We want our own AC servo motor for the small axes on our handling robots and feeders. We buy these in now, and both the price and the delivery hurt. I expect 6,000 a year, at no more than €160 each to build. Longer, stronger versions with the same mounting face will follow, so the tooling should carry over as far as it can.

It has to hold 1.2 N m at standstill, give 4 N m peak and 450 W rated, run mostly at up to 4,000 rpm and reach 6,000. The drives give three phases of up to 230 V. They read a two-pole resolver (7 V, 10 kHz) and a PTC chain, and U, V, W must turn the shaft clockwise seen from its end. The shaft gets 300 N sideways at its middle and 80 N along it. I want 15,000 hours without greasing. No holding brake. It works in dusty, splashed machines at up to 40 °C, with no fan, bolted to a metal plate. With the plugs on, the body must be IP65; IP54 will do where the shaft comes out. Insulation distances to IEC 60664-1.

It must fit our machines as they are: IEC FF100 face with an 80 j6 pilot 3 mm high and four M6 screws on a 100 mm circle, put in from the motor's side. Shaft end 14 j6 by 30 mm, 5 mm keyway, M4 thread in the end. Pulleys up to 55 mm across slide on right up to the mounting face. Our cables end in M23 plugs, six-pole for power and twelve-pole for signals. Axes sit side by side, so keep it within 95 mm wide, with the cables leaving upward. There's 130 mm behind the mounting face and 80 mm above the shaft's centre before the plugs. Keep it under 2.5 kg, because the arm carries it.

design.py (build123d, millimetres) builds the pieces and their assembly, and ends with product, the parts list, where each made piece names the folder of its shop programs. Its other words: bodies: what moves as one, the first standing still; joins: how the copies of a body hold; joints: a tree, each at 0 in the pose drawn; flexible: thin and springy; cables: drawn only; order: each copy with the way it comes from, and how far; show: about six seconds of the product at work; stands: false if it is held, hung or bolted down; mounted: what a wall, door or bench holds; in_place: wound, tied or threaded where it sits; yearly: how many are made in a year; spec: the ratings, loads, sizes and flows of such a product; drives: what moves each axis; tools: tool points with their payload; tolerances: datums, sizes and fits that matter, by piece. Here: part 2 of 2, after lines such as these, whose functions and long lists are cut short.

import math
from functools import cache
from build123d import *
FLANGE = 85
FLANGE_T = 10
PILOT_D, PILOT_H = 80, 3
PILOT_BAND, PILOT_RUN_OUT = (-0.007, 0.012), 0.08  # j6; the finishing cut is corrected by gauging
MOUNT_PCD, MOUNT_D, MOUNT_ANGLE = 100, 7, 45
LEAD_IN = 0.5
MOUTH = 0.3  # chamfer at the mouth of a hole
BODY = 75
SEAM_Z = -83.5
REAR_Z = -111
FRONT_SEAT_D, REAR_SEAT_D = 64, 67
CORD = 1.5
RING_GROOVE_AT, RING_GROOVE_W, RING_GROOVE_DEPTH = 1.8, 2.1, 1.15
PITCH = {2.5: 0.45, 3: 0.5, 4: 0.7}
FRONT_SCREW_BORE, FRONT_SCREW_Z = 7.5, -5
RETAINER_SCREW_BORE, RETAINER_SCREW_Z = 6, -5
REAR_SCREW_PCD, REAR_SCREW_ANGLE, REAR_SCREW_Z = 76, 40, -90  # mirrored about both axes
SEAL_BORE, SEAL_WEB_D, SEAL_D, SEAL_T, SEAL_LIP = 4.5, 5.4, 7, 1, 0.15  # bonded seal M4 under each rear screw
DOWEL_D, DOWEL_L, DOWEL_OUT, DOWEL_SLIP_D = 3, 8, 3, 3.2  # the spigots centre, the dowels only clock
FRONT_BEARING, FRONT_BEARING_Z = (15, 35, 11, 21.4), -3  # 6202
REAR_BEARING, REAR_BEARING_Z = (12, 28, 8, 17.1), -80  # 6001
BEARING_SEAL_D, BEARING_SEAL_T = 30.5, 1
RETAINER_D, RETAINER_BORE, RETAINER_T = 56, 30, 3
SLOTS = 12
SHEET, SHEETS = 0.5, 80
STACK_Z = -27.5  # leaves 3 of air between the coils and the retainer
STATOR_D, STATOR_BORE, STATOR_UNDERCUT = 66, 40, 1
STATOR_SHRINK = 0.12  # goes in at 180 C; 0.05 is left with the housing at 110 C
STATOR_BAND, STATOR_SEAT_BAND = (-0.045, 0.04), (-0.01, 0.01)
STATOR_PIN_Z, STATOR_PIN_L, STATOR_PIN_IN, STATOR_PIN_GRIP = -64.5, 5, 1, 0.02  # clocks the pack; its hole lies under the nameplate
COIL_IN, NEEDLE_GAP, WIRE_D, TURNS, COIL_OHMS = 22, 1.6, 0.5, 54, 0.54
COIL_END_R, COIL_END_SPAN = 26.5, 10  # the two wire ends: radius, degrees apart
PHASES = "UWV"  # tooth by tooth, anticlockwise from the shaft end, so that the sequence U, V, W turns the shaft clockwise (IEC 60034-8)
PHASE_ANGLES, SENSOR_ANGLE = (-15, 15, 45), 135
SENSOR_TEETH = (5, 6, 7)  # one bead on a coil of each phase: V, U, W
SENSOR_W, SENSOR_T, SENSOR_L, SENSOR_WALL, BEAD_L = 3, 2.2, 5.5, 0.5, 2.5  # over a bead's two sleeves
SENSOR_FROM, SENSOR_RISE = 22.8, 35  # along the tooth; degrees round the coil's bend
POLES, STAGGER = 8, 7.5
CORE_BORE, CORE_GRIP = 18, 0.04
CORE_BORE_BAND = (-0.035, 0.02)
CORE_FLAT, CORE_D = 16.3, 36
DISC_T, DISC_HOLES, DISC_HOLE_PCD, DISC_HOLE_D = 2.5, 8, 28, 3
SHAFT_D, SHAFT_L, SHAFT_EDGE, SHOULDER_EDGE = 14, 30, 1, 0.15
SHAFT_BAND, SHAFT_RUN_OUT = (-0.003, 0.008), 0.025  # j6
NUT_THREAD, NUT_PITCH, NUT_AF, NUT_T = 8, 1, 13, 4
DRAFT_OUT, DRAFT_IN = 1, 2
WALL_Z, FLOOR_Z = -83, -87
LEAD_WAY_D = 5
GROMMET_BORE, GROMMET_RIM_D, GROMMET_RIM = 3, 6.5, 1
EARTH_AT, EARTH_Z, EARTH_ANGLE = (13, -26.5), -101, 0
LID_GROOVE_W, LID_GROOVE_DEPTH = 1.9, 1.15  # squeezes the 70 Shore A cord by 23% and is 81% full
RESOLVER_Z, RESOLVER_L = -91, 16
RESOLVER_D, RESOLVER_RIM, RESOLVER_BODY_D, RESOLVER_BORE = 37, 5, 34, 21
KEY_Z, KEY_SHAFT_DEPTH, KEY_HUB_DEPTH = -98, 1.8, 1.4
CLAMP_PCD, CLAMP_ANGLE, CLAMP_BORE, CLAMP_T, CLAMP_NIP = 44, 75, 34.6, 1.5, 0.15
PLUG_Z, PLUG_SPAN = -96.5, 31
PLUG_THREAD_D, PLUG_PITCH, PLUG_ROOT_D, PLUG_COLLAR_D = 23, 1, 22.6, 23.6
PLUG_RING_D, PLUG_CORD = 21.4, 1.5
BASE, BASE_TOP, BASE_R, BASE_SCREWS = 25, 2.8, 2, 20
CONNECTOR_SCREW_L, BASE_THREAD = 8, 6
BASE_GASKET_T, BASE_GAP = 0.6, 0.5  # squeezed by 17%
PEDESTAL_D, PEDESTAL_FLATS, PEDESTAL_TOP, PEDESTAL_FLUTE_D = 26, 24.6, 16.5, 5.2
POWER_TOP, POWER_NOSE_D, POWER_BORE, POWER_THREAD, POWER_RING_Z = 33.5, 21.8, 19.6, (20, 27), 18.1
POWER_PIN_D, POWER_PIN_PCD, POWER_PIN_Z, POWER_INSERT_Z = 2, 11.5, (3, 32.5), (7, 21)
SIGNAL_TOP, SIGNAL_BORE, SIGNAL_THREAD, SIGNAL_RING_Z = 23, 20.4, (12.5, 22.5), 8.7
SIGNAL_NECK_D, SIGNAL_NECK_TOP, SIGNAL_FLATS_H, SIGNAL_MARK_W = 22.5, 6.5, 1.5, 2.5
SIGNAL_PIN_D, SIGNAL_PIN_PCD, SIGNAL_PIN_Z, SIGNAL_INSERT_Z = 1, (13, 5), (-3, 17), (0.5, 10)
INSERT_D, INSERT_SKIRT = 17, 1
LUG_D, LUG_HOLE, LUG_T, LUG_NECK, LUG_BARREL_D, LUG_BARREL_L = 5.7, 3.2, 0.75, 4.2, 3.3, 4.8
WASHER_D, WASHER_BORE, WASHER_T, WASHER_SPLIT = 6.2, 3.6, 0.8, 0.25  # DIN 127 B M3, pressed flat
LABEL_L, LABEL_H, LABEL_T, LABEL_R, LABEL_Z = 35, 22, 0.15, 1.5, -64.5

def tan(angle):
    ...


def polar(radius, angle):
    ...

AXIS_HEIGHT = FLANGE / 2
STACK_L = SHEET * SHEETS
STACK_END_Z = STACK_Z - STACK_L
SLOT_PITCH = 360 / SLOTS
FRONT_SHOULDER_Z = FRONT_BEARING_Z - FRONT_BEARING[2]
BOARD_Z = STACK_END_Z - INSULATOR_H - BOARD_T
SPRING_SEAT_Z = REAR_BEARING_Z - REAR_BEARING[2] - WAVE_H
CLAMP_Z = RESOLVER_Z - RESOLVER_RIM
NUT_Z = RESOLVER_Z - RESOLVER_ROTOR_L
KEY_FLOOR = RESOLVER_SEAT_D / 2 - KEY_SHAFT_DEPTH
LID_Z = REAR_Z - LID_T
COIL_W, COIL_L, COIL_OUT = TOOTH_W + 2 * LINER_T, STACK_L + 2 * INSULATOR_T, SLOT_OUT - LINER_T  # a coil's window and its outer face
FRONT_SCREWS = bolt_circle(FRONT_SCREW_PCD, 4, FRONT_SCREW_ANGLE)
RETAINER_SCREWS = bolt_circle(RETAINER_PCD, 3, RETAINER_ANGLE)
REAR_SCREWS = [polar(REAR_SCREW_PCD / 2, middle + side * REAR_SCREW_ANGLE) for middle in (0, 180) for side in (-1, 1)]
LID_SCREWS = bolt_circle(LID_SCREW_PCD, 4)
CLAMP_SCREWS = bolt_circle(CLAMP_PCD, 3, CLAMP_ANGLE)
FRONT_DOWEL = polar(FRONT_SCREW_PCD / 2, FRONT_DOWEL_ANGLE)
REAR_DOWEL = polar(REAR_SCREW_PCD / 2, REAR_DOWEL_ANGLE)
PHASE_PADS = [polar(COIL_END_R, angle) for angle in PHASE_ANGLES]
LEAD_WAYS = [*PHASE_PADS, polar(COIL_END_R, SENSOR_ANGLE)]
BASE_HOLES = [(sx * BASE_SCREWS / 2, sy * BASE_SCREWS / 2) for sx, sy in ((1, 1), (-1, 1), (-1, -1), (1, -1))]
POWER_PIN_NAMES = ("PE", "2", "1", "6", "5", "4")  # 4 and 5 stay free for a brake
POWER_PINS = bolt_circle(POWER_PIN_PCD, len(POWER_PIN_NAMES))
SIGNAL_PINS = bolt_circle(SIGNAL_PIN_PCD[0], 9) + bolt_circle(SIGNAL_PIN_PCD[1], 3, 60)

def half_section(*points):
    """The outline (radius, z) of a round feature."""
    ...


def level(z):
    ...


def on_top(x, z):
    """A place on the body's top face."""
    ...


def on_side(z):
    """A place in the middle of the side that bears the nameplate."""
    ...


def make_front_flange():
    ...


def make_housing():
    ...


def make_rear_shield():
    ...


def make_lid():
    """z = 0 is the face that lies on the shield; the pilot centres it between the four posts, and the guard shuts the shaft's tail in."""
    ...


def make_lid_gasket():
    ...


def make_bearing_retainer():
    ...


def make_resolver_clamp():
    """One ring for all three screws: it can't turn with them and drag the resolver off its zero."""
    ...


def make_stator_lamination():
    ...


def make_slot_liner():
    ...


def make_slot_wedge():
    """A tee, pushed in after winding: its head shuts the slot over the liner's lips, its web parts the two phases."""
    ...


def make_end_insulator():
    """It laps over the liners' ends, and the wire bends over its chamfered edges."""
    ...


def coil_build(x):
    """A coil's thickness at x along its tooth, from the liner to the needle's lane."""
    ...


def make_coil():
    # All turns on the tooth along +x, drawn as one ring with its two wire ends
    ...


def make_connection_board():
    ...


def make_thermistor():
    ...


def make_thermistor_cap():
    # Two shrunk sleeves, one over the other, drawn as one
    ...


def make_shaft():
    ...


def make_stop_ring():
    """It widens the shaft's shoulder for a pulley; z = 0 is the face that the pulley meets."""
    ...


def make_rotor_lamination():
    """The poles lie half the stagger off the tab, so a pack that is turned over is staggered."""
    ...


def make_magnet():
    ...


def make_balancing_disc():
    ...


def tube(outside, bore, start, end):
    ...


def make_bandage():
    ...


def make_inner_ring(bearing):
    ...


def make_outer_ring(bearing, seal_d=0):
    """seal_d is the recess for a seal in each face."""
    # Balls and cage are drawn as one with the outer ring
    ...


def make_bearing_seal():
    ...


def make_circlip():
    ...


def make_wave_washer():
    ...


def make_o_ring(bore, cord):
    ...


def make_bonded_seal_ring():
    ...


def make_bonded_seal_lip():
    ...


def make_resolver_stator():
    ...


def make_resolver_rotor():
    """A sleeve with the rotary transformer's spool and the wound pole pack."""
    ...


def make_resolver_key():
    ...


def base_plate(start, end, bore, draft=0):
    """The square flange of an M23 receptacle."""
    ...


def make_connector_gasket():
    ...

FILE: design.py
def make_power_base():
    """The receptacle's flange and tower, with four flats and a flute for each screw's head."""
    with BuildPart() as base:
        for z in (BASE_TOP, PEDESTAL_TOP):
            inset = (z - BASE_TOP) * tan(DRAFT_OUT)
            with BuildSketch(level(z)):
                Circle(PEDESTAL_D / 2 - inset)
                Rectangle(PEDESTAL_FLATS - 2 * inset, PEDESTAL_FLATS - 2 * inset, mode=Mode.INTERSECT)
                with Locations(*BASE_HOLES):
                    Circle(PEDESTAL_FLUTE_D / 2 + inset, mode=Mode.SUBTRACT)
        loft(ruled=True)
        chamfer(base.edges().group_by(Axis.Z)[-1], MOUTH)
        Cylinder(INSERT_D / 2, 2 * PEDESTAL_TOP, mode=Mode.SUBTRACT)
        add(base_plate(BASE_GAP, BASE_TOP, INSERT_D))
    return base.part


def plug_thread(start, end):
    """The crests of an M23 x 1 thread, for the plug's nut."""
    crest, root, halves = PLUG_THREAD_D / 2, PLUG_ROOT_D / 2, round(2 * (end - start) / PLUG_PITCH)
    return [(root, start), *[(crest if i % 2 else root, start + i * PLUG_PITCH / 2, 0.6 * PLUG_PITCH) for i in range(1, halves)], (root, end)]


def ring_groove(z):
    collar, floor, half = PLUG_COLLAR_D / 2, PLUG_RING_D / 2, 0.6 * PLUG_CORD
    return [(collar, z - half), (floor, z - half), (floor, z + half), (collar, z + half)]


def make_power_shell():
    nose, bore = POWER_NOSE_D / 2, POWER_BORE / 2
    with BuildPart() as shell:
        revolve(half_section((INSERT_D / 2, PEDESTAL_TOP), (PLUG_COLLAR_D / 2, PEDESTAL_TOP), *ring_groove(POWER_RING_Z),
                             (PLUG_COLLAR_D / 2, POWER_THREAD[0] - LEAD_IN), *plug_thread(*POWER_THREAD), (nose, POWER_THREAD[1]), (nose, POWER_TOP - LEAD_IN),
                             (nose - LEAD_IN, POWER_TOP), (bore, POWER_TOP), (bore, POWER_INSERT_Z[1] - 1), (INSERT_D / 2, POWER_INSERT_Z[1] - 1)), Axis.Z)
    return shell.part


def make_power_insert():
    (foot, floor), sleeve, top = POWER_INSERT_Z, POWER_BORE / 2, POWER_TOP - 0.2
    with BuildPart() as insert:
        revolve(half_section((0, foot), (INSERT_D / 2, foot), (INSERT_D / 2, floor - 1), (sleeve, floor - 1), (sleeve, top), (sleeve - 1, top), (sleeve - 1, floor), (0, floor)), Axis.Z)
        add(tube(INSERT_D, INSERT_D - 2 * INSERT_SKIRT, BASE_GAP, foot))  # shrouds the crimps
        with Locations((0, sleeve - 1.2, floor)):  # the key
            Box(2, 1.6, top - floor - 1, align=(Align.CENTER, Align.CENTER, Align.MIN))
        with Locations(*POWER_PINS):
            Cylinder(POWER_PIN_D / 2, 2 * floor, mode=Mode.SUBTRACT)
    return insert.part


def make_signal_base():
    with BuildPart() as base:
        add(base_plate(BASE_GAP, BASE_TOP, INSERT_D))
        add(tube(SIGNAL_NECK_D, INSERT_D, BASE_TOP, SIGNAL_NECK_TOP))
        with BuildSketch(level(SIGNAL_NECK_TOP)):  # spanner flats
            RegularPolygon(PLUG_COLLAR_D / 2, 8, major_radius=False, rotation=22.5)
            Circle(BASE / 2 - 0.1, mode=Mode.INTERSECT)
            Circle(INSERT_D / 2, mode=Mode.SUBTRACT)
        extrude(amount=-SIGNAL_FLATS_H)
    return base.part


def make_signal_shell():
    collar, bore, floor = PLUG_COLLAR_D / 2, SIGNAL_BORE / 2, SIGNAL_INSERT_Z[1] + 1
    with BuildPart() as shell:
        revolve(half_section((INSERT_D / 2, SIGNAL_NECK_TOP), (collar, SIGNAL_NECK_TOP), *ring_groove(SIGNAL_RING_Z), (collar, SIGNAL_THREAD[0] - 1.5), *plug_thread(*SIGNAL_THREAD),
                             (PLUG_ROOT_D / 2 - LEAD_IN, SIGNAL_TOP), (bore, SIGNAL_TOP), (bore, floor), (INSERT_D / 2, floor)), Axis.Z)
        with Locations((-PLUG_THREAD_D / 2, 0, SIGNAL_THREAD[0])):  # marks the key's side
            Box(2 * LEAD_IN, SIGNAL_MARK_W, SIGNAL_TOP, align=(Align.CENTER, Align.CENTER, Align.MIN), mode=Mode.SUBTRACT)
        with Locations((-bore, 0, floor)):  # the key
            Box(1, 1.5, SIGNAL_TOP - floor - 4, align=(Align.CENTER, Align.CENTER, Align.MIN))
    return shell.part


def make_signal_insert():
    with BuildPart() as insert:
        with BuildSketch(level(SIGNAL_INSERT_Z[0])):
            Circle(INSERT_D / 2)
            with Locations(*SIGNAL_PINS):
                Circle(SIGNAL_PIN_D / 2, mode=Mode.SUBTRACT)
        extrude(amount=SIGNAL_INSERT_Z[1] - SIGNAL_INSERT_Z[0])
    return insert.part


def make_contact(d, ends, insert_foot):
    """A round-nosed pin with its crimp barrel under the insert."""
    (tail, nose), r = ends, d / 2
    with BuildPart() as pin:
        revolve(half_section((0, tail), (r + 0.35, tail), (r + 0.35, insert_foot), (r, insert_foot), (r, nose, 0.8 * r), (0, nose)), Axis.Z)
    return pin.part


def make_earth_terminal():
    with BuildPart() as terminal:
        with BuildSketch():
            Circle(LUG_D / 2)
            Rectangle(LUG_NECK + 0.6, 0.85 * LUG_BARREL_D, align=(Align.MIN, Align.CENTER))
            Circle(LUG_HOLE / 2, mode=Mode.SUBTRACT)
        extrude(amount=LUG_T)
        with BuildSketch(Plane.YZ.offset(LUG_NECK)):
            with Locations((0, LUG_BARREL_D / 2)):
                Circle(LUG_BARREL_D / 2)
                Circle(LUG_BARREL_D / 2 - LUG_T, mode=Mode.SUBTRACT)
        extrude(amount=LUG_BARREL_L)
    return terminal.part


def make_spring_washer():
    with BuildPart() as washer:
        add(tube(WASHER_D, WASHER_BORE, 0, WASHER_T))
        with Locations(Location((WASHER_D / 2, 0, WASHER_T / 2), (30, 0, 0))):
            Box(WASHER_D / 2, WASHER_SPLIT, 4 * WASHER_T, mode=Mode.SUBTRACT)
    return washer.part


def make_grommet():
    bore, waist, rim, wall = GROMMET_BORE / 2, LEAD_WAY_D / 2, GROMMET_RIM_D / 2, WALL_Z - FLOOR_Z
    with BuildPart() as grommet:
        revolve(half_section((bore, -GROMMET_RIM), (rim, -GROMMET_RIM, 0.8 * GROMMET_RIM), (rim, 0), (waist, 0), (waist, wall), (rim, wall), (rim, wall + GROMMET_RIM, 0.8 * GROMMET_RIM),
                             (bore, wall + GROMMET_RIM)), Axis.Z)
    return grommet.part


def make_nameplate():
    with BuildPart() as label:
        with BuildSketch():
            RectangleRounded(LABEL_L, LABEL_H, LABEL_R)
        extrude(amount=LABEL_T)
    return label.part


# Bought: fasteners

CAP_HEADS = {3: (5.5, 2.5), 4: (7, 3)}  # ISO 4762: head diameter, key
CHEESE_HEAD = (4.5, 1.85, 2)  # ISO 14580 M2.5: head diameter, head height, key; its six lobes are drawn as a hexagon
SUNK_HEAD = (6.72, 1.86, 2)  # ISO 10642 M3: head diameter, head height, key


def make_cap_screw(d, length):
    head, key = CAP_HEADS[d]
    with BuildPart() as screw:
        revolve(half_section((0, d), (0.45 * head, d), (head / 2, 0.9 * d), (head / 2, 0), (d / 2, 0), (d / 2, 0.12 * d - length), (0.38 * d, -length), (0, -length)), Axis.Z)
        with BuildSketch(level(d)):
            RegularPolygon(key / 2, 6, major_radius=False)
        extrude(amount=-0.55 * d, mode=Mode.SUBTRACT)
    return screw.part


def make_cheese_screw(d, length):
    head, height, key = CHEESE_HEAD
    with BuildPart() as screw:
        revolve(half_section((0, height), (head / 2, height, height / 2), (head / 2, 0), (d / 2, 0), (d / 2, 0.12 * d - length), (0.38 * d, -length), (0, -length)), Axis.Z)
        with BuildSketch(level(height)):
            RegularPolygon(key / 2, 6, major_radius=False)
        extrude(amount=-height / 2, mode=Mode.SUBTRACT)
    return screw.part


def make_countersunk_screw(d, length):
    head, height, key = SUNK_HEAD
    with BuildPart() as screw:
        revolve(half_section((0, 0), (head / 2, 0), (d / 2, -height), (d / 2, 0.1 * d - length), (0.4 * d, -length), (0, -length)), Axis.Z)
        with BuildSketch():
            RegularPolygon(key / 2, 6, major_radius=False)
        extrude(amount=-0.7 * height, mode=Mode.SUBTRACT)
    return screw.part


def make_nut():
    corner = NUT_AF / math.sqrt(3)
    with BuildPart() as nut:
        with BuildSketch():
            RegularPolygon(corner, 6)
        extrude(amount=NUT_T)
        revolve(half_section((NUT_THREAD / 2, 0), (NUT_AF / 2, 0), (corner + 0.1, 0.8), (corner + 0.1, NUT_T - 0.8), (NUT_AF / 2, NUT_T), (NUT_THREAD / 2, NUT_T)), Axis.Z, mode=Mode.INTERSECT)
    return nut.part


def make_dowel(length):
    with BuildPart() as dowel:
        Cylinder(DOWEL_D / 2, length, align=(Align.CENTER, Align.CENTER, Align.MIN))
        chamfer(dowel.edges().filter_by(GeomType.CIRCLE), 0.1 * DOWEL_D)
    return dowel.part


# Places. The motor lies on its flange's lower edge with the shaft along +x.

MOTOR = Location(Plane((0, 0, AXIS_HEIGHT), x_dir=(0, 1, 0), z_dir=(1, 0, 0)))
POWER, SIGNAL = (MOTOR * on_top(side * PLUG_SPAN / 2, PLUG_Z) for side in (1, -1))


def at(z, point=(0, 0), turn=0):
    """A place in the motor whose z looks toward the shaft end."""
    return MOTOR * Location((*point, z), (0, 0, turn))


def back(z, point=(0, 0), turn=0):
    """The same, turned over about y, so that its z looks toward the lid."""
    return at(z, point, turn) * Rot(0, 180, 0)


def on_coil(tooth):
    """A thermistor's place: flat against the bend of a coil's rear end, with its z outward along it."""
    cos, sin = polar(1, SENSOR_RISE)
    build, lean = coil_build(SENSOR_FROM), tan(SLOT_PITCH / 2)
    touch = Vector(SENSOR_FROM, COIL_W / 2 + build * cos, -COIL_L / 2 - build * sin)
    middle = touch + Vector(-lean, cos, -sin).normalized() * SENSOR_T / 2
    return at(STACK_MIDDLE, turn=tooth * SLOT_PITCH) * Location(Plane(middle, x_dir=(0, sin, cos), z_dir=(1, lean * cos, -lean * sin)))


STACK_MIDDLE = STACK_Z - STACK_L / 2
SENSORS = [on_coil(tooth) for tooth in SENSOR_TEETH]
EARTH = back(EARTH_Z, EARTH_AT, EARTH_ANGLE + 180)
MAGNET_ANGLES = [(row, side * STAGGER / 2 + 360 * k / POLES) for row, side in ((1, 1), (2, -1)) for k in range(POLES)]
RING_MIDDLE = RING_GROOVE_AT + RING_GROOVE_W / 2

if __name__ == "__main__":
    stator_lamination, rotor_lamination, liner, insulator, coil = make_stator_lamination(), make_rotor_lamination(), make_slot_liner(), make_end_insulator(), make_coil()
    wedge, bead, cap, seal_ring, seal_lip = make_slot_wedge(), make_thermistor(), make_thermistor_cap(), make_bonded_seal_ring(), make_bonded_seal_lip()
    magnet, disc, seal, dowel = make_magnet(), make_balancing_disc(), make_bearing_seal(), make_dowel(DOWEL_L)
    gasket, grommet, plug_ring = make_connector_gasket(), make_grommet(), make_o_ring(PLUG_RING_D, PLUG_CORD)
    power_pin, signal_pin = make_contact(POWER_PIN_D, POWER_PIN_Z, POWER_INSERT_Z[0]), make_contact(SIGNAL_PIN_D, SIGNAL_PIN_Z, SIGNAL_INSERT_Z[0])
    housing_screw, retainer_screw, clamp_screw = make_cap_screw(4, 16), make_cap_screw(3, 12), make_cap_screw(3, 8)
    connector_screw, lid_screw = make_cheese_screw(2.5, CONNECTOR_SCREW_L), make_countersunk_screw(3, 8)
    assembly = Compound(children=[
        MOTOR * make_housing(),  # Housing-1
        MOTOR * make_front_flange(),  # Front flange-1
        MOTOR * make_rear_shield(),  # Rear shield-1
        at(REAR_Z - LID_GROOVE_DEPTH / 2) * make_lid_gasket(),  # Lid gasket-1
        at(REAR_Z) * make_lid(),  # Lid-1
        at(-FLANGE_T - RING_MIDDLE) * make_o_ring(FRONT_SEAT_D - 2 * CORD, CORD),  # Front O-ring-1
        at(SEAM_Z + RING_MIDDLE) * make_o_ring(REAR_SEAT_D - 2 * CORD, CORD),  # Rear O-ring-1
        *[place * dowel for place in (back(DOWEL_OUT - FLANGE_T, FRONT_DOWEL), at(SEAM_Z - DOWEL_OUT, REAR_DOWEL))],  # Dowel
        *[at(FRONT_SCREW_Z, hole) * housing_screw for hole in FRONT_SCREWS],  # Housing screw
        *[back(REAR_SCREW_Z - SEAL_T, hole) * housing_screw for hole in REAR_SCREWS],  # Housing screw
        *[back(REAR_SCREW_Z, hole) * seal_ring for hole in REAR_SCREWS],  # Bonded seal ring
        *[back(REAR_SCREW_Z, hole) * seal_lip for hole in REAR_SCREWS],  # Bonded seal lip
        MOTOR * on_side(STATOR_PIN_Z) * Pos(0, 0, (STATOR_D - BODY) / 2 - STATOR_PIN_IN) * make_dowel(STATOR_PIN_L),  # Stator pin-1
        *[back(LID_Z, hole) * lid_screw for hole in LID_SCREWS],  # Lid screw
        *[at(STACK_Z - (i + 1) * SHEET) * stator_lamination for i in range(SHEETS)],  # Stator lamination
        *[at(STACK_MIDDLE, turn=(k + 0.5) * SLOT_PITCH) * liner for k in range(SLOTS)],  # Slot liner
        *[place * insulator for place in (at(STACK_Z), back(STACK_END_Z))],  # End insulator
        *[at(STACK_MIDDLE, turn=k * SLOT_PITCH) * coil for k in range(SLOTS)],  # Coil
        *[at(STACK_MIDDLE, turn=(k + 0.5) * SLOT_PITCH) * wedge for k in range(SLOTS)],  # Slot wedge
        *[place * bead for place in SENSORS],  # Thermistor
        *[place * cap for place in SENSORS],  # Thermistor cap
        at(BOARD_Z) * make_connection_board(),  # Connection board-1
        MOTOR * make_shaft(),  # Shaft-1
        *[at(STACK_Z - (i + 1) * SHEET) * rotor_lamination for i in range(SHEETS // 2)],  # Rotor lamination
        *[back(STACK_Z - i * SHEET) * rotor_lamination for i in range(SHEETS // 2, SHEETS)],  # Rotor lamination
        *[at(STACK_Z - (row - 0.5) * STACK_L / 2, polar(CORE_FLAT, angle), angle) * magnet for row, angle in MAGNET_ANGLES],  # Magnet
        *[place * disc for place in (at(STACK_Z), back(STACK_END_Z))],  # Balancing disc
        at(STACK_END_Z - DISC_T) * make_bandage(),  # Bandage-1
        at(FRONT_SHOULDER_Z) * make_inner_ring(FRONT_BEARING),  # Front bearing inner ring-1
        at(FRONT_SHOULDER_Z) * make_outer_ring(FRONT_BEARING, BEARING_SEAL_D),  # Front bearing outer ring-1
        *[place * seal for place in (at(FRONT_BEARING_Z - BEARING_SEAL_T), back(FRONT_SHOULDER_Z + BEARING_SEAL_T))],  # Front bearing seal
        at(FRONT_BEARING_Z, turn=-90) * make_circlip(),  # Circlip-1
        MOTOR * make_stop_ring(),  # Stop ring-1
        at(FRONT_SHOULDER_Z - RETAINER_T) * make_bearing_retainer(),  # Bearing retainer-1
        *[at(RETAINER_SCREW_Z, hole) * retainer_screw for hole in RETAINER_SCREWS],  # Retainer screw
        back(REAR_BEARING_Z) * make_inner_ring(REAR_BEARING),  # Rear bearing inner ring-1
        back(REAR_BEARING_Z) * make_outer_ring(REAR_BEARING),  # Rear bearing outer ring-1
        at(SPRING_SEAT_Z) * make_wave_washer(),  # Wave washer-1
        at(RESOLVER_Z) * make_resolver_stator(),  # Resolver stator-1
        at(RESOLVER_Z) * make_resolver_rotor(),  # Resolver rotor-1
        MOTOR * Location((0, -KEY_FLOOR, KEY_Z), (90, 0, 90)) * make_resolver_key(),  # Resolver key-1
        back(NUT_Z) * make_nut(),  # Resolver nut-1
        at(CLAMP_Z - CLAMP_T) * make_resolver_clamp(),  # Resolver clamp-1
        *[back(CLAMP_Z - CLAMP_T, hole) * clamp_screw for hole in CLAMP_SCREWS],  # Clamp screw
        *[at(FLOOR_Z, way) * grommet for way in LEAD_WAYS],  # Grommet
        EARTH * make_earth_terminal(),  # Earth terminal-1
        back(EARTH_Z - LUG_T, EARTH_AT) * make_spring_washer(),  # Earth washer-1
        back(EARTH_Z - LUG_T - WASHER_T, EARTH_AT) * clamp_screw,  # Earth screw-1
        *[plug * gasket for plug in (POWER, SIGNAL)],  # Connector gasket
        POWER * make_power_base(),  # Power receptacle base-1
        POWER * make_power_shell(),  # Power receptacle shell-1
        POWER * make_power_insert(),  # Power receptacle insert-1
        POWER * Pos(0, 0, POWER_RING_Z) * plug_ring,  # Power receptacle ring-1
        *[POWER * Pos(*pin) * power_pin for pin in POWER_PINS],  # Power contact
        SIGNAL * make_signal_base(),  # Signal receptacle base-1
        SIGNAL * make_signal_shell(),  # Signal receptacle shell-1
        SIGNAL * make_signal_insert(),  # Signal receptacle insert-1
        SIGNAL * Pos(0, 0, SIGNAL_RING_Z) * plug_ring,  # Signal receptacle ring-1
        *[SIGNAL * Pos(*pin) * signal_pin for pin in SIGNAL_PINS],  # Signal contact
        *[plug * Pos(*hole, BASE_TOP) * connector_screw for plug in (POWER, SIGNAL) for hole in BASE_HOLES],  # Connector screw
        MOTOR * on_side(LABEL_Z) * make_nameplate(),  # Nameplate-1
    ])


def copies(name, first, last):
    return [f"{name}-{i}" for i in range(first, last + 1)]


def spot(place):
    return list(place.position)


def lead(d, colour, *stations):
    """A wire through places; it passes each along that place's z."""
    return {"d": d, "finish": colour + " plastic", "through": [["frame", spot(place), list(place.z_axis.direction)] for place in stations]}


def heading(x, y, z, way):
    return MOTOR * Location(Plane((x, y, z), z_dir=way))


def power_tail(pin):
    return POWER * Pos(*POWER_PINS[POWER_PIN_NAMES.index(pin)], POWER_PIN_Z[0])


def signal_tail(k):
    return SIGNAL * Pos(*SIGNAL_PINS[k], SIGNAL_PIN_Z[0])


def laid(z, *bends):
    """Places of a wire that lies flat at z: x, y and the angle of its heading."""
    return [heading(x, y, z, (*polar(1, angle), 0)) for x, y, angle in bends]


def below(tail, distance):
    return tail * Pos(0, 0, -distance)


# Every lead from inside has a service loop beside the resolver, one lead behind the other, so that its contact is crimped and latched
# into the receptacle outside the motor, and the resolver can be turned to zero.
PHASE_LOOP = [(31, -17, 270), (25.3, -22.7, 180), (19.6, -17, 90), (19.6, 0, 90), (16, 11.5, 120)]
PHASE_WAYS = {  # colour, contact, z of the loop, the way into it, the way out
    "U": ("brown", "1", -100, [(29.5, -11.3, 305)], (12.6, 23, 90)),
    "V": ("black", "2", -105, [(22.5, 14, 305), (25.6, 0.8, 270), (28.3, -9, 298)], (15.3, 22, 75)),
    "W": ("grey", "6", -102.5, [(25.6, 0.8, 270), (28.3, -9, 298)], (10.3, 22, 100))}
PHASE_BEND = 6
EARTH_WAY = [heading(30.5, -22, -106.3, (0.3, 1, -0.3)), *laid(-107.5, (24.5, 0, 97), (23.5, 12, 95))]
RESOLVER_LOOP = [(*polar(RESOLVER_BODY_D / 2, 160), 160), (-19.7, 2.3, 288), (-17.4, -4.7, 285), (-21.7, -12.3, 180), (-26.4, -7.6, 90), (-26.4, 6, 90)]  # round a clamp screw
RESOLVER_LEADS = [("red", 10), ("black", 9), ("yellow", 4), ("blue", 1), ("orange", 3), ("grey", 2)]  # colour, contact
RESOLVER_LEAD_Z = -101.3
SENSOR_LOOP, SENSOR_LOOP_Z = [(-21.5, 15.3, 235), (-23.4, 10.8, 235), (-27, 8.8, 180), (-30.6, 12.4, 90), (-22.5, 21.5, 45)], -93.5
# The thermistors' double-insulated wires pass through the board's bore, clear of its tracks, and are laced and dipped with the winding
SENSOR_WIRE_D, SENSOR_WIRE_Z, SENSOR_LINK_R, SENSOR_LINK_Z = 1, -79.7, 19, -80.5
SENSOR_RISERS, SENSOR_RISER_Z = {-1: (19.2, 13.5), 1: (18.4, 16.5)}, -76.5  # in the board's bore: radius, angle from the bead's tooth
SENSOR_LEADS = [(0, -1, 6, [(-18.4, 8.7, 90), (-18.4, 15.1, 90)]),  # bead, its wire, contact, the way to the grommet
                (2, 1, 7, [(-15.3, -15.2, 215), (-20.3, -13.9, 115), (-23.5, 0, 90), (-20.2, 15.9, 71)])]


def phase_lead(pad, colour, pin, z, way_in, way_out):
    tail = power_tail(pin)
    return lead(1.8, colour, back(BOARD_Z, pad), back(z + PHASE_BEND, pad), *laid(z, *way_in, *PHASE_LOOP, way_out), below(tail, 4), tail)


def resolver_lead(layer, colour, k):
    return lead(0.8, colour, *laid(RESOLVER_LEAD_Z - layer, *RESOLVER_LOOP), below(signal_tail(k), 6), signal_tail(k))


def bead_wire(k, side, way=1):
    """One of a thermistor's two wires: out of its cap, through the gap in the insulator's lip and the board's bore. way = -1 runs into the cap."""
    radius, angle = SENSOR_RISERS[side]
    turn = Rot(0, 90 + 90 * way, 0)
    return [SENSORS[k] * Pos(side * SENSOR_WIRE_D / 2, 0, 0) * turn, at(SENSOR_RISER_Z, polar(radius, SENSOR_TEETH[k] * SLOT_PITCH + angle)) * turn][::way]


def sensor_link(k):
    angle = SENSOR_TEETH[k + 1] * SLOT_PITCH
    return lead(SENSOR_WIRE_D, "yellow", *bead_wire(k, 1), *laid(SENSOR_LINK_Z, (*polar(SENSOR_LINK_R, angle), angle + 90)), *bead_wire(k + 1, -1, -1))


def sensor_lead(bead, side, k, bends):
    way = polar(COIL_END_R + side * SENSOR_WIRE_D / 2, SENSOR_ANGLE)
    return lead(SENSOR_WIRE_D, "white", *bead_wire(bead, side), *laid(SENSOR_WIRE_Z, *bends), back(WALL_Z, way), back(FLOOR_Z - 2 * GROMMET_RIM, way),
                *laid(SENSOR_LOOP_Z - 0.8 * side, *SENSOR_LOOP), below(signal_tail(k), 3), signal_tail(k))


FRONT, REAR, UP, DOWN, SIDE = [1, 0, 0], [-1, 0, 0], [0, 0, 1], [0, 0, -1], [0, 1, 0]


def put(names, way, travel):
    return {"put": [names] if isinstance(names, str) else names, "from": way, "travel": travel}


def stacked(sheets):
    """A pack is stacked on a mandrel and baked, which bonds its sheets."""
    return [{"put": sheets[:1]}, *[put(sheet, REAR, 5) for sheet in sheets[1:]]]


def sealed_screw(k):
    """A rear housing screw goes in with its bonded seal on it."""
    name = f"sealed screw {k}"
    return [{"group": name, "steps": [{"put": [f"Housing screw-{4 + k}"]}, put([f"Bonded seal ring-{k}", f"Bonded seal lip-{k}"], FRONT, 20)]}, put("@" + name, REAR, 45)]


STATOR_SHEETS, ROTOR_SHEETS = copies("Stator lamination", 1, SHEETS), copies("Rotor lamination", 1, SHEETS)
COILS, LINERS, MAGNETS = copies("Coil", 1, SLOTS), copies("Slot liner", 1, SLOTS), copies("Magnet", 1, 2 * POLES)
WEDGES, GROMMETS = copies("Slot wedge", 1, SLOTS), copies("Grommet", 1, len(LEAD_WAYS))
ROTOR_PACKS = {"front rotor pack": ROTOR_SHEETS[:SHEETS // 2], "rear rotor pack": ROTOR_SHEETS[SHEETS // 2:]}
BEADS, CAPS = copies("Thermistor", 1, len(SENSORS)), copies("Thermistor cap", 1, len(SENSORS))
FRONT_BEARING_PARTS = ["Front bearing inner ring-1", "Front bearing outer ring-1", *copies("Front bearing seal", 1, 2)]
POWER_PARTS = ["Power receptacle base-1", "Power receptacle shell-1", "Power receptacle insert-1", "Power receptacle ring-1", *copies("Power contact", 1, len(POWER_PINS))]
SIGNAL_PARTS = ["Signal receptacle base-1", "Signal receptacle shell-1", "Signal receptacle insert-1", "Signal receptacle ring-1", *copies("Signal contact", 1, len(SIGNAL_PINS))]
POWER_UNIT = "power receptacle M23 x 1, 6 poles, straight, square flange 25, latching crimp contacts, 630 V 28 A, IP67"
SIGNAL_UNIT = "signal receptacle M23 x 1, 12 poles, square flange 25, latching crimp contacts, 160 V 7 A, IP67"
RESOLVER_UNIT = "brushless resolver size 15, 2 poles, 7 V 10 kHz, bore 10 with keyway"
SENSOR_UNIT = "triple PTC thermistor DIN 44082, 130 C, beads in double polyester shrink sleeves, double-insulated leads, reinforced insulation 4 kV"
SEAL_UNIT = "bonded seal M4, 4.5 x 7 x 1, self-centring, FKM"
SEALED_BEARING = "ball bearing 6202-2RS, 15 x 35 x 11, clearance C3, FKM seals"
BLACK = "black paint"

product = {
    "name": "AC servo motor, 85 flange, 1.2 N m, with resolver",
    "yearly": 6000,
    "pieces": {
        "Housing": {"folder": "housing", "material": "aluminium 6063-T6", "finish": BLACK},
        "Front flange": {"folder": "front_flange", "material": "aluminium A356", "finish": "aluminium"},  # bare in front; its edges and back are black
        "Rear shield": {"folder": "rear_shield", "material": "aluminium A380", "finish": BLACK},
        "Lid": {"folder": "lid", "material": "aluminium A380", "finish": BLACK},
        "Lid gasket": {"folder": "lid_gasket", "material": "rubber NBR", "finish": "black rubber"},
        "Shaft": {"folder": "shaft", "material": "steel C45", "finish": "bright steel"},
        "Stop ring": {"folder": "stop_ring", "material": "steel C45", "finish": "bright steel"},
        "Bearing retainer": {"folder": "bearing_retainer", "material": "steel C45", "finish": "zinc steel"},
        "Resolver clamp": {"folder": "resolver_clamp", "material": "steel DC01", "finish": "zinc steel"},
        "Stator lamination": {"folder": "stator_lamination", "material": "electrical steel M400-50A", "finish": "steel"},
        "Rotor lamination": {"folder": "rotor_lamination", "material": "electrical steel M400-50A", "finish": "steel"},
        "Slot liner": {"folder": "slot_liner", "material": "PET", "finish": "white plastic"},  # a class F laminate of polyester film and fleece
        "Slot wedge": {"folder": "slot_wedge", "material": "PET", "finish": "#d9c9a0 plastic"},
        "End insulator": {"folder": "end_insulator", "material": "PBT-GF30 V0", "finish": "#e6dcc0 plastic"},
        "Balancing disc": {"folder": "balancing_disc", "material": "brass C260", "finish": "brass"},
        "Connection board": {"folder": "connection_board", "material": "FR4", "finish": "green plastic"},  # its copper stops 4 short of the rim, for 3.3 of air to the shield's spigot
        "Coil": {"bought": f"enamelled copper winding wire {WIRE_D}, grade 2, class H, {TURNS} turns, {COIL_OHMS} ohm", "material": "copper", "finish": "copper", "grams": 11.2},
        "Thermistor": {"bought": SENSOR_UNIT, "material": "ceramic", "finish": "blue plastic", "grams": 0.03},
        "Thermistor cap": {"bought": SENSOR_UNIT, "material": "polyester film", "finish": "blue plastic", "grams": 0.04},
        "Magnet": {"bought": "neodymium segment magnet N38SH 12 x 19.5 x 3", "material": "neodymium", "finish": "nickel", "grams": 4.2},
        "Bandage": {"bought": "glass banding tape with epoxy, class H", "material": "glass fibre", "finish": "#c9b26b plastic", "grams": 2.6},
        "Front bearing inner ring": {"bought": SEALED_BEARING, "material": "bearing steel 100Cr6", "finish": "bright steel", "grams": 14},
        "Front bearing outer ring": {"bought": SEALED_BEARING, "material": "bearing steel 100Cr6", "finish": "bright steel", "grams": 30},
        "Front bearing seal": {"bought": SEALED_BEARING, "material": "rubber FKM", "finish": "#8f2412 rubber", "grams": 0.5},
        "Rear bearing inner ring": {"bought": "BEARING 6001"},  # 2Z, clearance C3, greased for life; its shields are drawn as part of the outer ring
        "Rear bearing outer ring": {"bought": "BEARING 6001"},
        "Circlip": {"bought": "shaft circlip DIN 471 15 x 1, groove 14.3 x 1.1", "material": "spring steel", "finish": "blackened spring steel", "grams": 0.7},
        "Wave washer": {"bought": "wave spring washer for bearing 6001, 27.6 x 23 x 0.3, 40 N", "material": "spring steel", "finish": "bright steel", "grams": 0.4, "flexible": True},
        "Front O-ring": {"bought": "ORING 61x1.5"},
        "Rear O-ring": {"bought": "ORING 64x1.5"},
        "Resolver stator": {"bought": RESOLVER_UNIT, "material": "steel, copper", "finish": "steel", "grams": 60},
        "Resolver rotor": {"bought": RESOLVER_UNIT, "material": "steel, copper", "finish": "copper", "grams": 20},
        "Resolver key": {"bought": "parallel key DIN6885 A 3 x 3 x 10, steel C45", "material": "steel C45", "finish": "bright steel", "grams": 0.66},
        "Resolver nut": {"bought": "ISO4035 M8x1"},
        "Power receptacle base": {"bought": POWER_UNIT, "material": "zinc", "finish": BLACK, "grams": 30},
        "Power receptacle shell": {"bought": POWER_UNIT, "material": "brass", "finish": "nickel", "grams": 15},
        "Power receptacle insert": {"bought": POWER_UNIT, "material": "PA6-GF30 V0", "finish": "#9c1c14 plastic", "grams": 5},
        "Power receptacle ring": {"bought": POWER_UNIT, "material": "rubber FKM", "finish": "black rubber", "grams": 0.2},
        "Power contact": {"bought": POWER_UNIT, "material": "brass", "finish": "gold", "grams": 0.9},
        "Signal receptacle base": {"bought": SIGNAL_UNIT, "material": "zinc", "finish": BLACK, "grams": 9},
        "Signal receptacle shell": {"bought": SIGNAL_UNIT, "material": "brass", "finish": "nickel", "grams": 16},
        "Signal receptacle insert": {"bought": SIGNAL_UNIT, "material": "PA6-GF30 V0", "finish": "#d8b04a plastic", "grams": 3},
        "Signal receptacle ring": {"bought": SIGNAL_UNIT, "material": "rubber FKM", "finish": "black rubber", "grams": 0.2},
        "Signal contact": {"bought": SIGNAL_UNIT, "material": "brass", "finish": "gold", "grams": 0.2},
        "Connector gasket": {"bought": "flat gasket for M23 receptacle, flange 25", "material": "rubber NBR", "finish": "black rubber", "grams": 0.2},
        "Earth terminal": {"bought": "bare crimp ring terminal M3, 0.5-1.5 mm2", "material": "copper", "finish": "tin", "grams": 0.4},
        "Earth washer": {"bought": "spring lock washer M3, DIN 127 B, 3.1 x 6.2 x 0.8", "material": "zinc steel", "finish": "zinc steel", "grams": 0.11},
        "Grommet": {"bought": "silicone grommet for a 5 mm hole, 5 x 3, 4 mm wall", "material": "silicone", "finish": "black rubber", "grams": 0.1, "flexible": True},
        "Nameplate": {"bought": "self-adhesive polyester label 35 x 22", "material": "PET", "finish": "#d9dada plastic", "grams": 0.15},
        "Bonded seal ring": {"bought": SEAL_UNIT, "material": "zinc steel", "finish": "zinc steel", "grams": 0.12},
        "Bonded seal lip": {"bought": SEAL_UNIT, "material": "rubber FKM", "finish": "black rubber", "grams": 0.01},
        "Dowel": {"bought": "ISO2338 3x8"},
        "Stator pin": {"bought": "ISO2338 3x5"},
        "Housing screw": {"bought": "ISO4762 M4x16", "finish": "blackened steel"},
        "Retainer screw": {"bought": "ISO4762 M3x12", "finish": "blackened steel"},
        "Clamp screw": {"bought": "ISO4762 M3x8"},
        "Earth screw": {"bought": "ISO4762 M3x8"},
        "Connector screw": {"bought": "cheese head screw ISO 14580 M2.5x8", "material": "steel", "finish": "blackened steel", "grams": 0.5,
                            "threads": [{"male": True, "d": 2.5, "pitch": PITCH[2.5], "from": [0, 0, 0], "to": [0, 0, -CONNECTOR_SCREW_L]}]},
        "Lid screw": {"bought": "ISO10642 M3x8", "finish": "blackened steel"},
    },
    "bodies": {
        "frame": ["Housing-1"],
        "rotor": ["Shaft-1", *ROTOR_SHEETS, *MAGNETS, "Balancing disc-1", "Balancing disc-2", "Bandage-1", "Front bearing inner ring-1", "Rear bearing inner ring-1",
                  "Circlip-1", "Stop ring-1", "Resolver rotor-1", "Resolver key-1", "Resolver nut-1"],
    },
    "joins": [
        *[[a, b, "glue"] for pack in (STATOR_SHEETS, *ROTOR_PACKS.values()) for a, b in zip(pack, pack[1:])],  # the sheets' baking varnish
        *[[sheet, "Housing-1", "press"] for sheet in STATOR_SHEETS[math.ceil(STATOR_UNDERCUT / SHEET):]],  # shrunk in
        *[[sheet, "Shaft-1", "press"] for sheet in ROTOR_SHEETS],
        ["End insulator-1", STATOR_SHEETS[0], "glue"], ["End insulator-2", STATOR_SHEETS[-1], "glue"],  # the dipping varnish
        *[[liner, other, "glue"] for others in (COILS, WEDGES) for liner, other in zip(LINERS, others)],
        *[[coil, insulator, "tie"] for coil in COILS for insulator in copies("End insulator", 1, 2)],  # wound tightly over them
        *[[coil, "Connection board-1", "solder"] for coil in COILS],
        ["Connection board-1", "End insulator-2", "glue"],  # the dipping varnish
        *[[cap, COILS[tooth], "glue"] for cap, tooth in zip(CAPS, SENSOR_TEETH)],  # bedded in epoxy
        *[[bead, cap, "press"] for bead, cap in zip(BEADS, CAPS)],  # the sleeves are shrunk on
        *[[magnet, ROTOR_SHEETS[(2 * row - 1) * SHEETS // 4], "glue"] for magnet, (row, _) in zip(MAGNETS, MAGNET_ANGLES)],  # to every sheet under it
        *[[disc, "Shaft-1", "press"] for disc in copies("Balancing disc", 1, 2)],
        *[["Bandage-1", disc, "glue"] for disc in copies("Balancing disc", 1, 2)],  # its own epoxy
        ["Front bearing inner ring-1", "Shaft-1", "press"], ["Rear bearing inner ring-1", "Shaft-1", "press"], ["Circlip-1", "Shaft-1", "snap"],
        *[[grommet, "Rear shield-1", "snap"] for grommet in GROMMETS],
        ["Dowel-1", "Housing-1", "press"], ["Dowel-2", "Housing-1", "press"],  # m6 in a reamed hole, and captive under the end pieces
        ["Stator pin-1", "Housing-1", "press"],
        # Medium thread locker, which hand tools undo
        ["Resolver nut-1", "Shaft-1", "glue"],
        ["Stop ring-1", "Shaft-1", "glue"],  # until a pulley holds it
        *[[screw, "Housing-1", "glue"] for screw in copies("Housing screw", 1, 8)],
        *[[screw, "Rear shield-1", "glue"] for screw in copies("Clamp screw", 1, 3) + copies("Lid screw", 1, 4) + copies("Connector screw", 1, 8)],
        # The same, on thread and under head, keeps splashes out of the retainer's holes
        *[[screw, "Front flange-1", "glue"] for screw in copies("Retainer screw", 1, 3)],
        ["Nameplate-1", "Housing-1", "glue"],
    ],
    "joints": [{"name": "shaft", "type": "hinge", "on": "frame", "moves": "rotor", "at": spot(at(FRONT_BEARING_Z)), "axis": FRONT}],
    # 216 turns a phase give 0.57 N m/A and 35 V at 1000 rpm: 1.2 N m at 2.1 A (hot: 2.3 A, 46 W), 4 N m at 7.5 A, 6000 rpm at 207 V
    "drives": [{"joint": "shaft", "by": ["Coil-1", "Magnet-1"], "rated": 1.2, "peak": 4, "speed": 6000 * 6, "brake": False}],
    "tools": [{"on": "Shaft-1", "at": spot(at(SHAFT_L / 2)), "payload_kg": 30}],
    # Rails, all from the servo drive in its cabinet, which also holds the fuses and the stop circuit:
    #   3 x 230 V, 2.1 A, 7.5 A peak: power contacts 1, 2, 6 -> U, V, W leads of 0.75 mm2 -> board -> four coils each -> star point
    #   earth: the power receptacle's earth contact -> green lead -> terminal under its own screw, on a post of the rear shield that is faced and left bare
    #   7 V 10 kHz, 50 mA: two signal contacts -> resolver excitation; its sine and cosine pairs -> four more, to the drive's feedback input, poled to count up clockwise
    #   2.5 V, 2 mA: two signal contacts -> three thermistors in series, one on each phase, to the drive's temperature input
    "cables": [
        *[phase_lead(pad, *PHASE_WAYS[phase]) for phase, pad in zip(PHASES, PHASE_PADS)],
        # The earth lead is green and yellow
        lead(1.8, "green", *[EARTH * Location((LUG_NECK + along, 0, LUG_BARREL_D / 2), (0, 90, 0)) for along in (LUG_BARREL_L / 2, LUG_BARREL_L + 1)], *EARTH_WAY,
             below(power_tail("PE"), 7), power_tail("PE")),
        *[resolver_lead(layer, *way) for layer, way in enumerate(RESOLVER_LEADS)],
        *[sensor_lead(*way) for way in SENSOR_LEADS], sensor_link(0), sensor_link(1),
    ],
    "order": [
        {"put": ["Housing-1"]}, put("Stator pin-1", SIDE, 10),
        {"group": "stator", "steps": [
            *stacked(STATOR_SHEETS),
            put(LINERS, REAR, 50), put("End insulator-1", FRONT, 10), put("End insulator-2", REAR, 10),
            {"put": COILS, "in_place": "wound"},
            put(WEDGES, REAR, 55), put(BEADS + CAPS, REAR, 10),
            put("Connection board-1", REAR, 10)]},  # the U coils' pads lie on the notched tooth
        put("@stator", REAR, 70),  # its groove runs over the pin, which brings the leads in line with the grommets
        put("Dowel-1", FRONT, 10), put("Dowel-2", REAR, 10),
        {"group": "rear end", "steps": [{"put": ["Rear shield-1"]}, put("Rear O-ring-1", FRONT, 10), put(GROMMETS, FRONT, 10)]},
        put("@rear end", REAR, 20),
        *[step for k in range(1, 5) for step in sealed_screw(k)], put("Wave washer-1", FRONT, 90),
        {"group": "rotor and flange", "steps": [
            {"put": ["Shaft-1"]}, put("Balancing disc-1", REAR, 95),
            *[step for name, pack in ROTOR_PACKS.items() for step in ({"group": name, "steps": stacked(pack)}, put("@" + name, REAR, 90))],  # each pressed on in one stroke
            put("Balancing disc-2", REAR, 50),
            *[put(magnet, [0, *polar(1, angle)], 10) for magnet, (_, angle) in zip(MAGNETS, MAGNET_ANGLES)],
            {"put": ["Bandage-1"], "in_place": "wound"},
            put("Bearing retainer-1", FRONT, 55), put(FRONT_BEARING_PARTS, FRONT, 50), put("Circlip-1", FRONT, 40), put("Stop ring-1", FRONT, 35),
            put(["Rear bearing inner ring-1", "Rear bearing outer ring-1"], REAR, 40),
            put("Front flange-1", FRONT, 55), put(copies("Retainer screw", 1, 3), FRONT, 25), put("Front O-ring-1", REAR, 105)]},
        put("@rotor and flange", FRONT, 110), put(copies("Housing screw", 1, 4), FRONT, 30),
        put("Resolver key-1", DOWN, 2.5), put(["Resolver rotor-1", "Resolver stator-1"], REAR, 30), put("Resolver nut-1", REAR, 15), put("Resolver clamp-1", REAR, 25),
        # The leads are drawn out through the top and their contacts latched into the receptacles, which then go down without turning
        put(copies("Connector gasket", 1, 2), UP, 10), put(POWER_PARTS, UP, 15), put(SIGNAL_PARTS, UP, 15), put(copies("Connector screw", 1, 8), UP, 35),
        put("Earth terminal-1", REAR, 20),
        {"group": "earth screw with washer", "steps": [{"put": ["Earth screw-1"]}, put("Earth washer-1", FRONT, 10)]}, put("@earth screw with washer", REAR, 25),
        # Phasing: 2 A of direct current from U to V and W lock the rotor, keyway down, and the resolver is turned until its sine reads zero. Only then is it clamped
        put(copies("Clamp screw", 1, 3), REAR, 30),
        {"group": "lid with gasket", "steps": [{"put": ["Lid-1"]}, put("Lid gasket-1", FRONT, 5)]}, put("@lid with gasket", REAR, 10), put(copies("Lid screw", 1, 4), REAR, 15),
        put("Nameplate-1", SIDE, 10),
    ],
    "show": [{"move": {"shaft": 90}, "seconds": 0.8}, {"move": {"shaft": 180}, "seconds": 0.8}, {"move": {"shaft": 1260}, "seconds": 2.4, "steady": True}, {"move": {"shaft": 720}, "seconds": 2}],
    "tolerances": {
        "Front flange": {"features": [{"at": [PILOT_D / 2, 0, PILOT_H / 2], "size": PILOT_BAND, "position": PILOT_RUN_OUT}]},
        "Shaft": {"features": [{"at": [0, SHAFT_D / 2, SHAFT_L / 2], "size": SHAFT_BAND, "position": SHAFT_RUN_OUT}]},
        "Housing": {"features": [{"at": [0, STATOR_D / 2, STACK_MIDDLE], "size": STATOR_SEAT_BAND}]},
        "Stator lamination": {"features": [{"at": [0, (STATOR_D + STATOR_SHRINK) / 2, SHEET / 2], "size": STATOR_BAND}]},
        "Rotor lamination": {"features": [{"at": [0, CORE_BORE / 2, SHEET / 2], "size": CORE_BORE_BAND}]},
    },
    "stands": False,
    "mounted": ["Front flange-1"],
    "spec": {
        "size": [SHAFT_L - LID_Z, FLANGE, AXIS_HEIGHT + BODY / 2 + POWER_TOP],
        "grams": 2100,
        "volts": 230, "watts": 450,
        "ip": 65,  # of the body with its plugs on; the shaft passage has only the bearing's seal, about IP54
        "mates": [["Front flange-1", f"PCD {MOUNT_PCD}"], ["Shaft-1", "M4"]],
        "loads": [{"on": "Shaft-1", "newtons": 300, "way": [0, 0, -1], "at": spot(at(SHAFT_L / 2))}, {"on": "Shaft-1", "newtons": 80, "way": REAR, "at": spot(at(SHAFT_L))},
                  {"joint": "shaft", "newton_metres": 4}],
    },
}
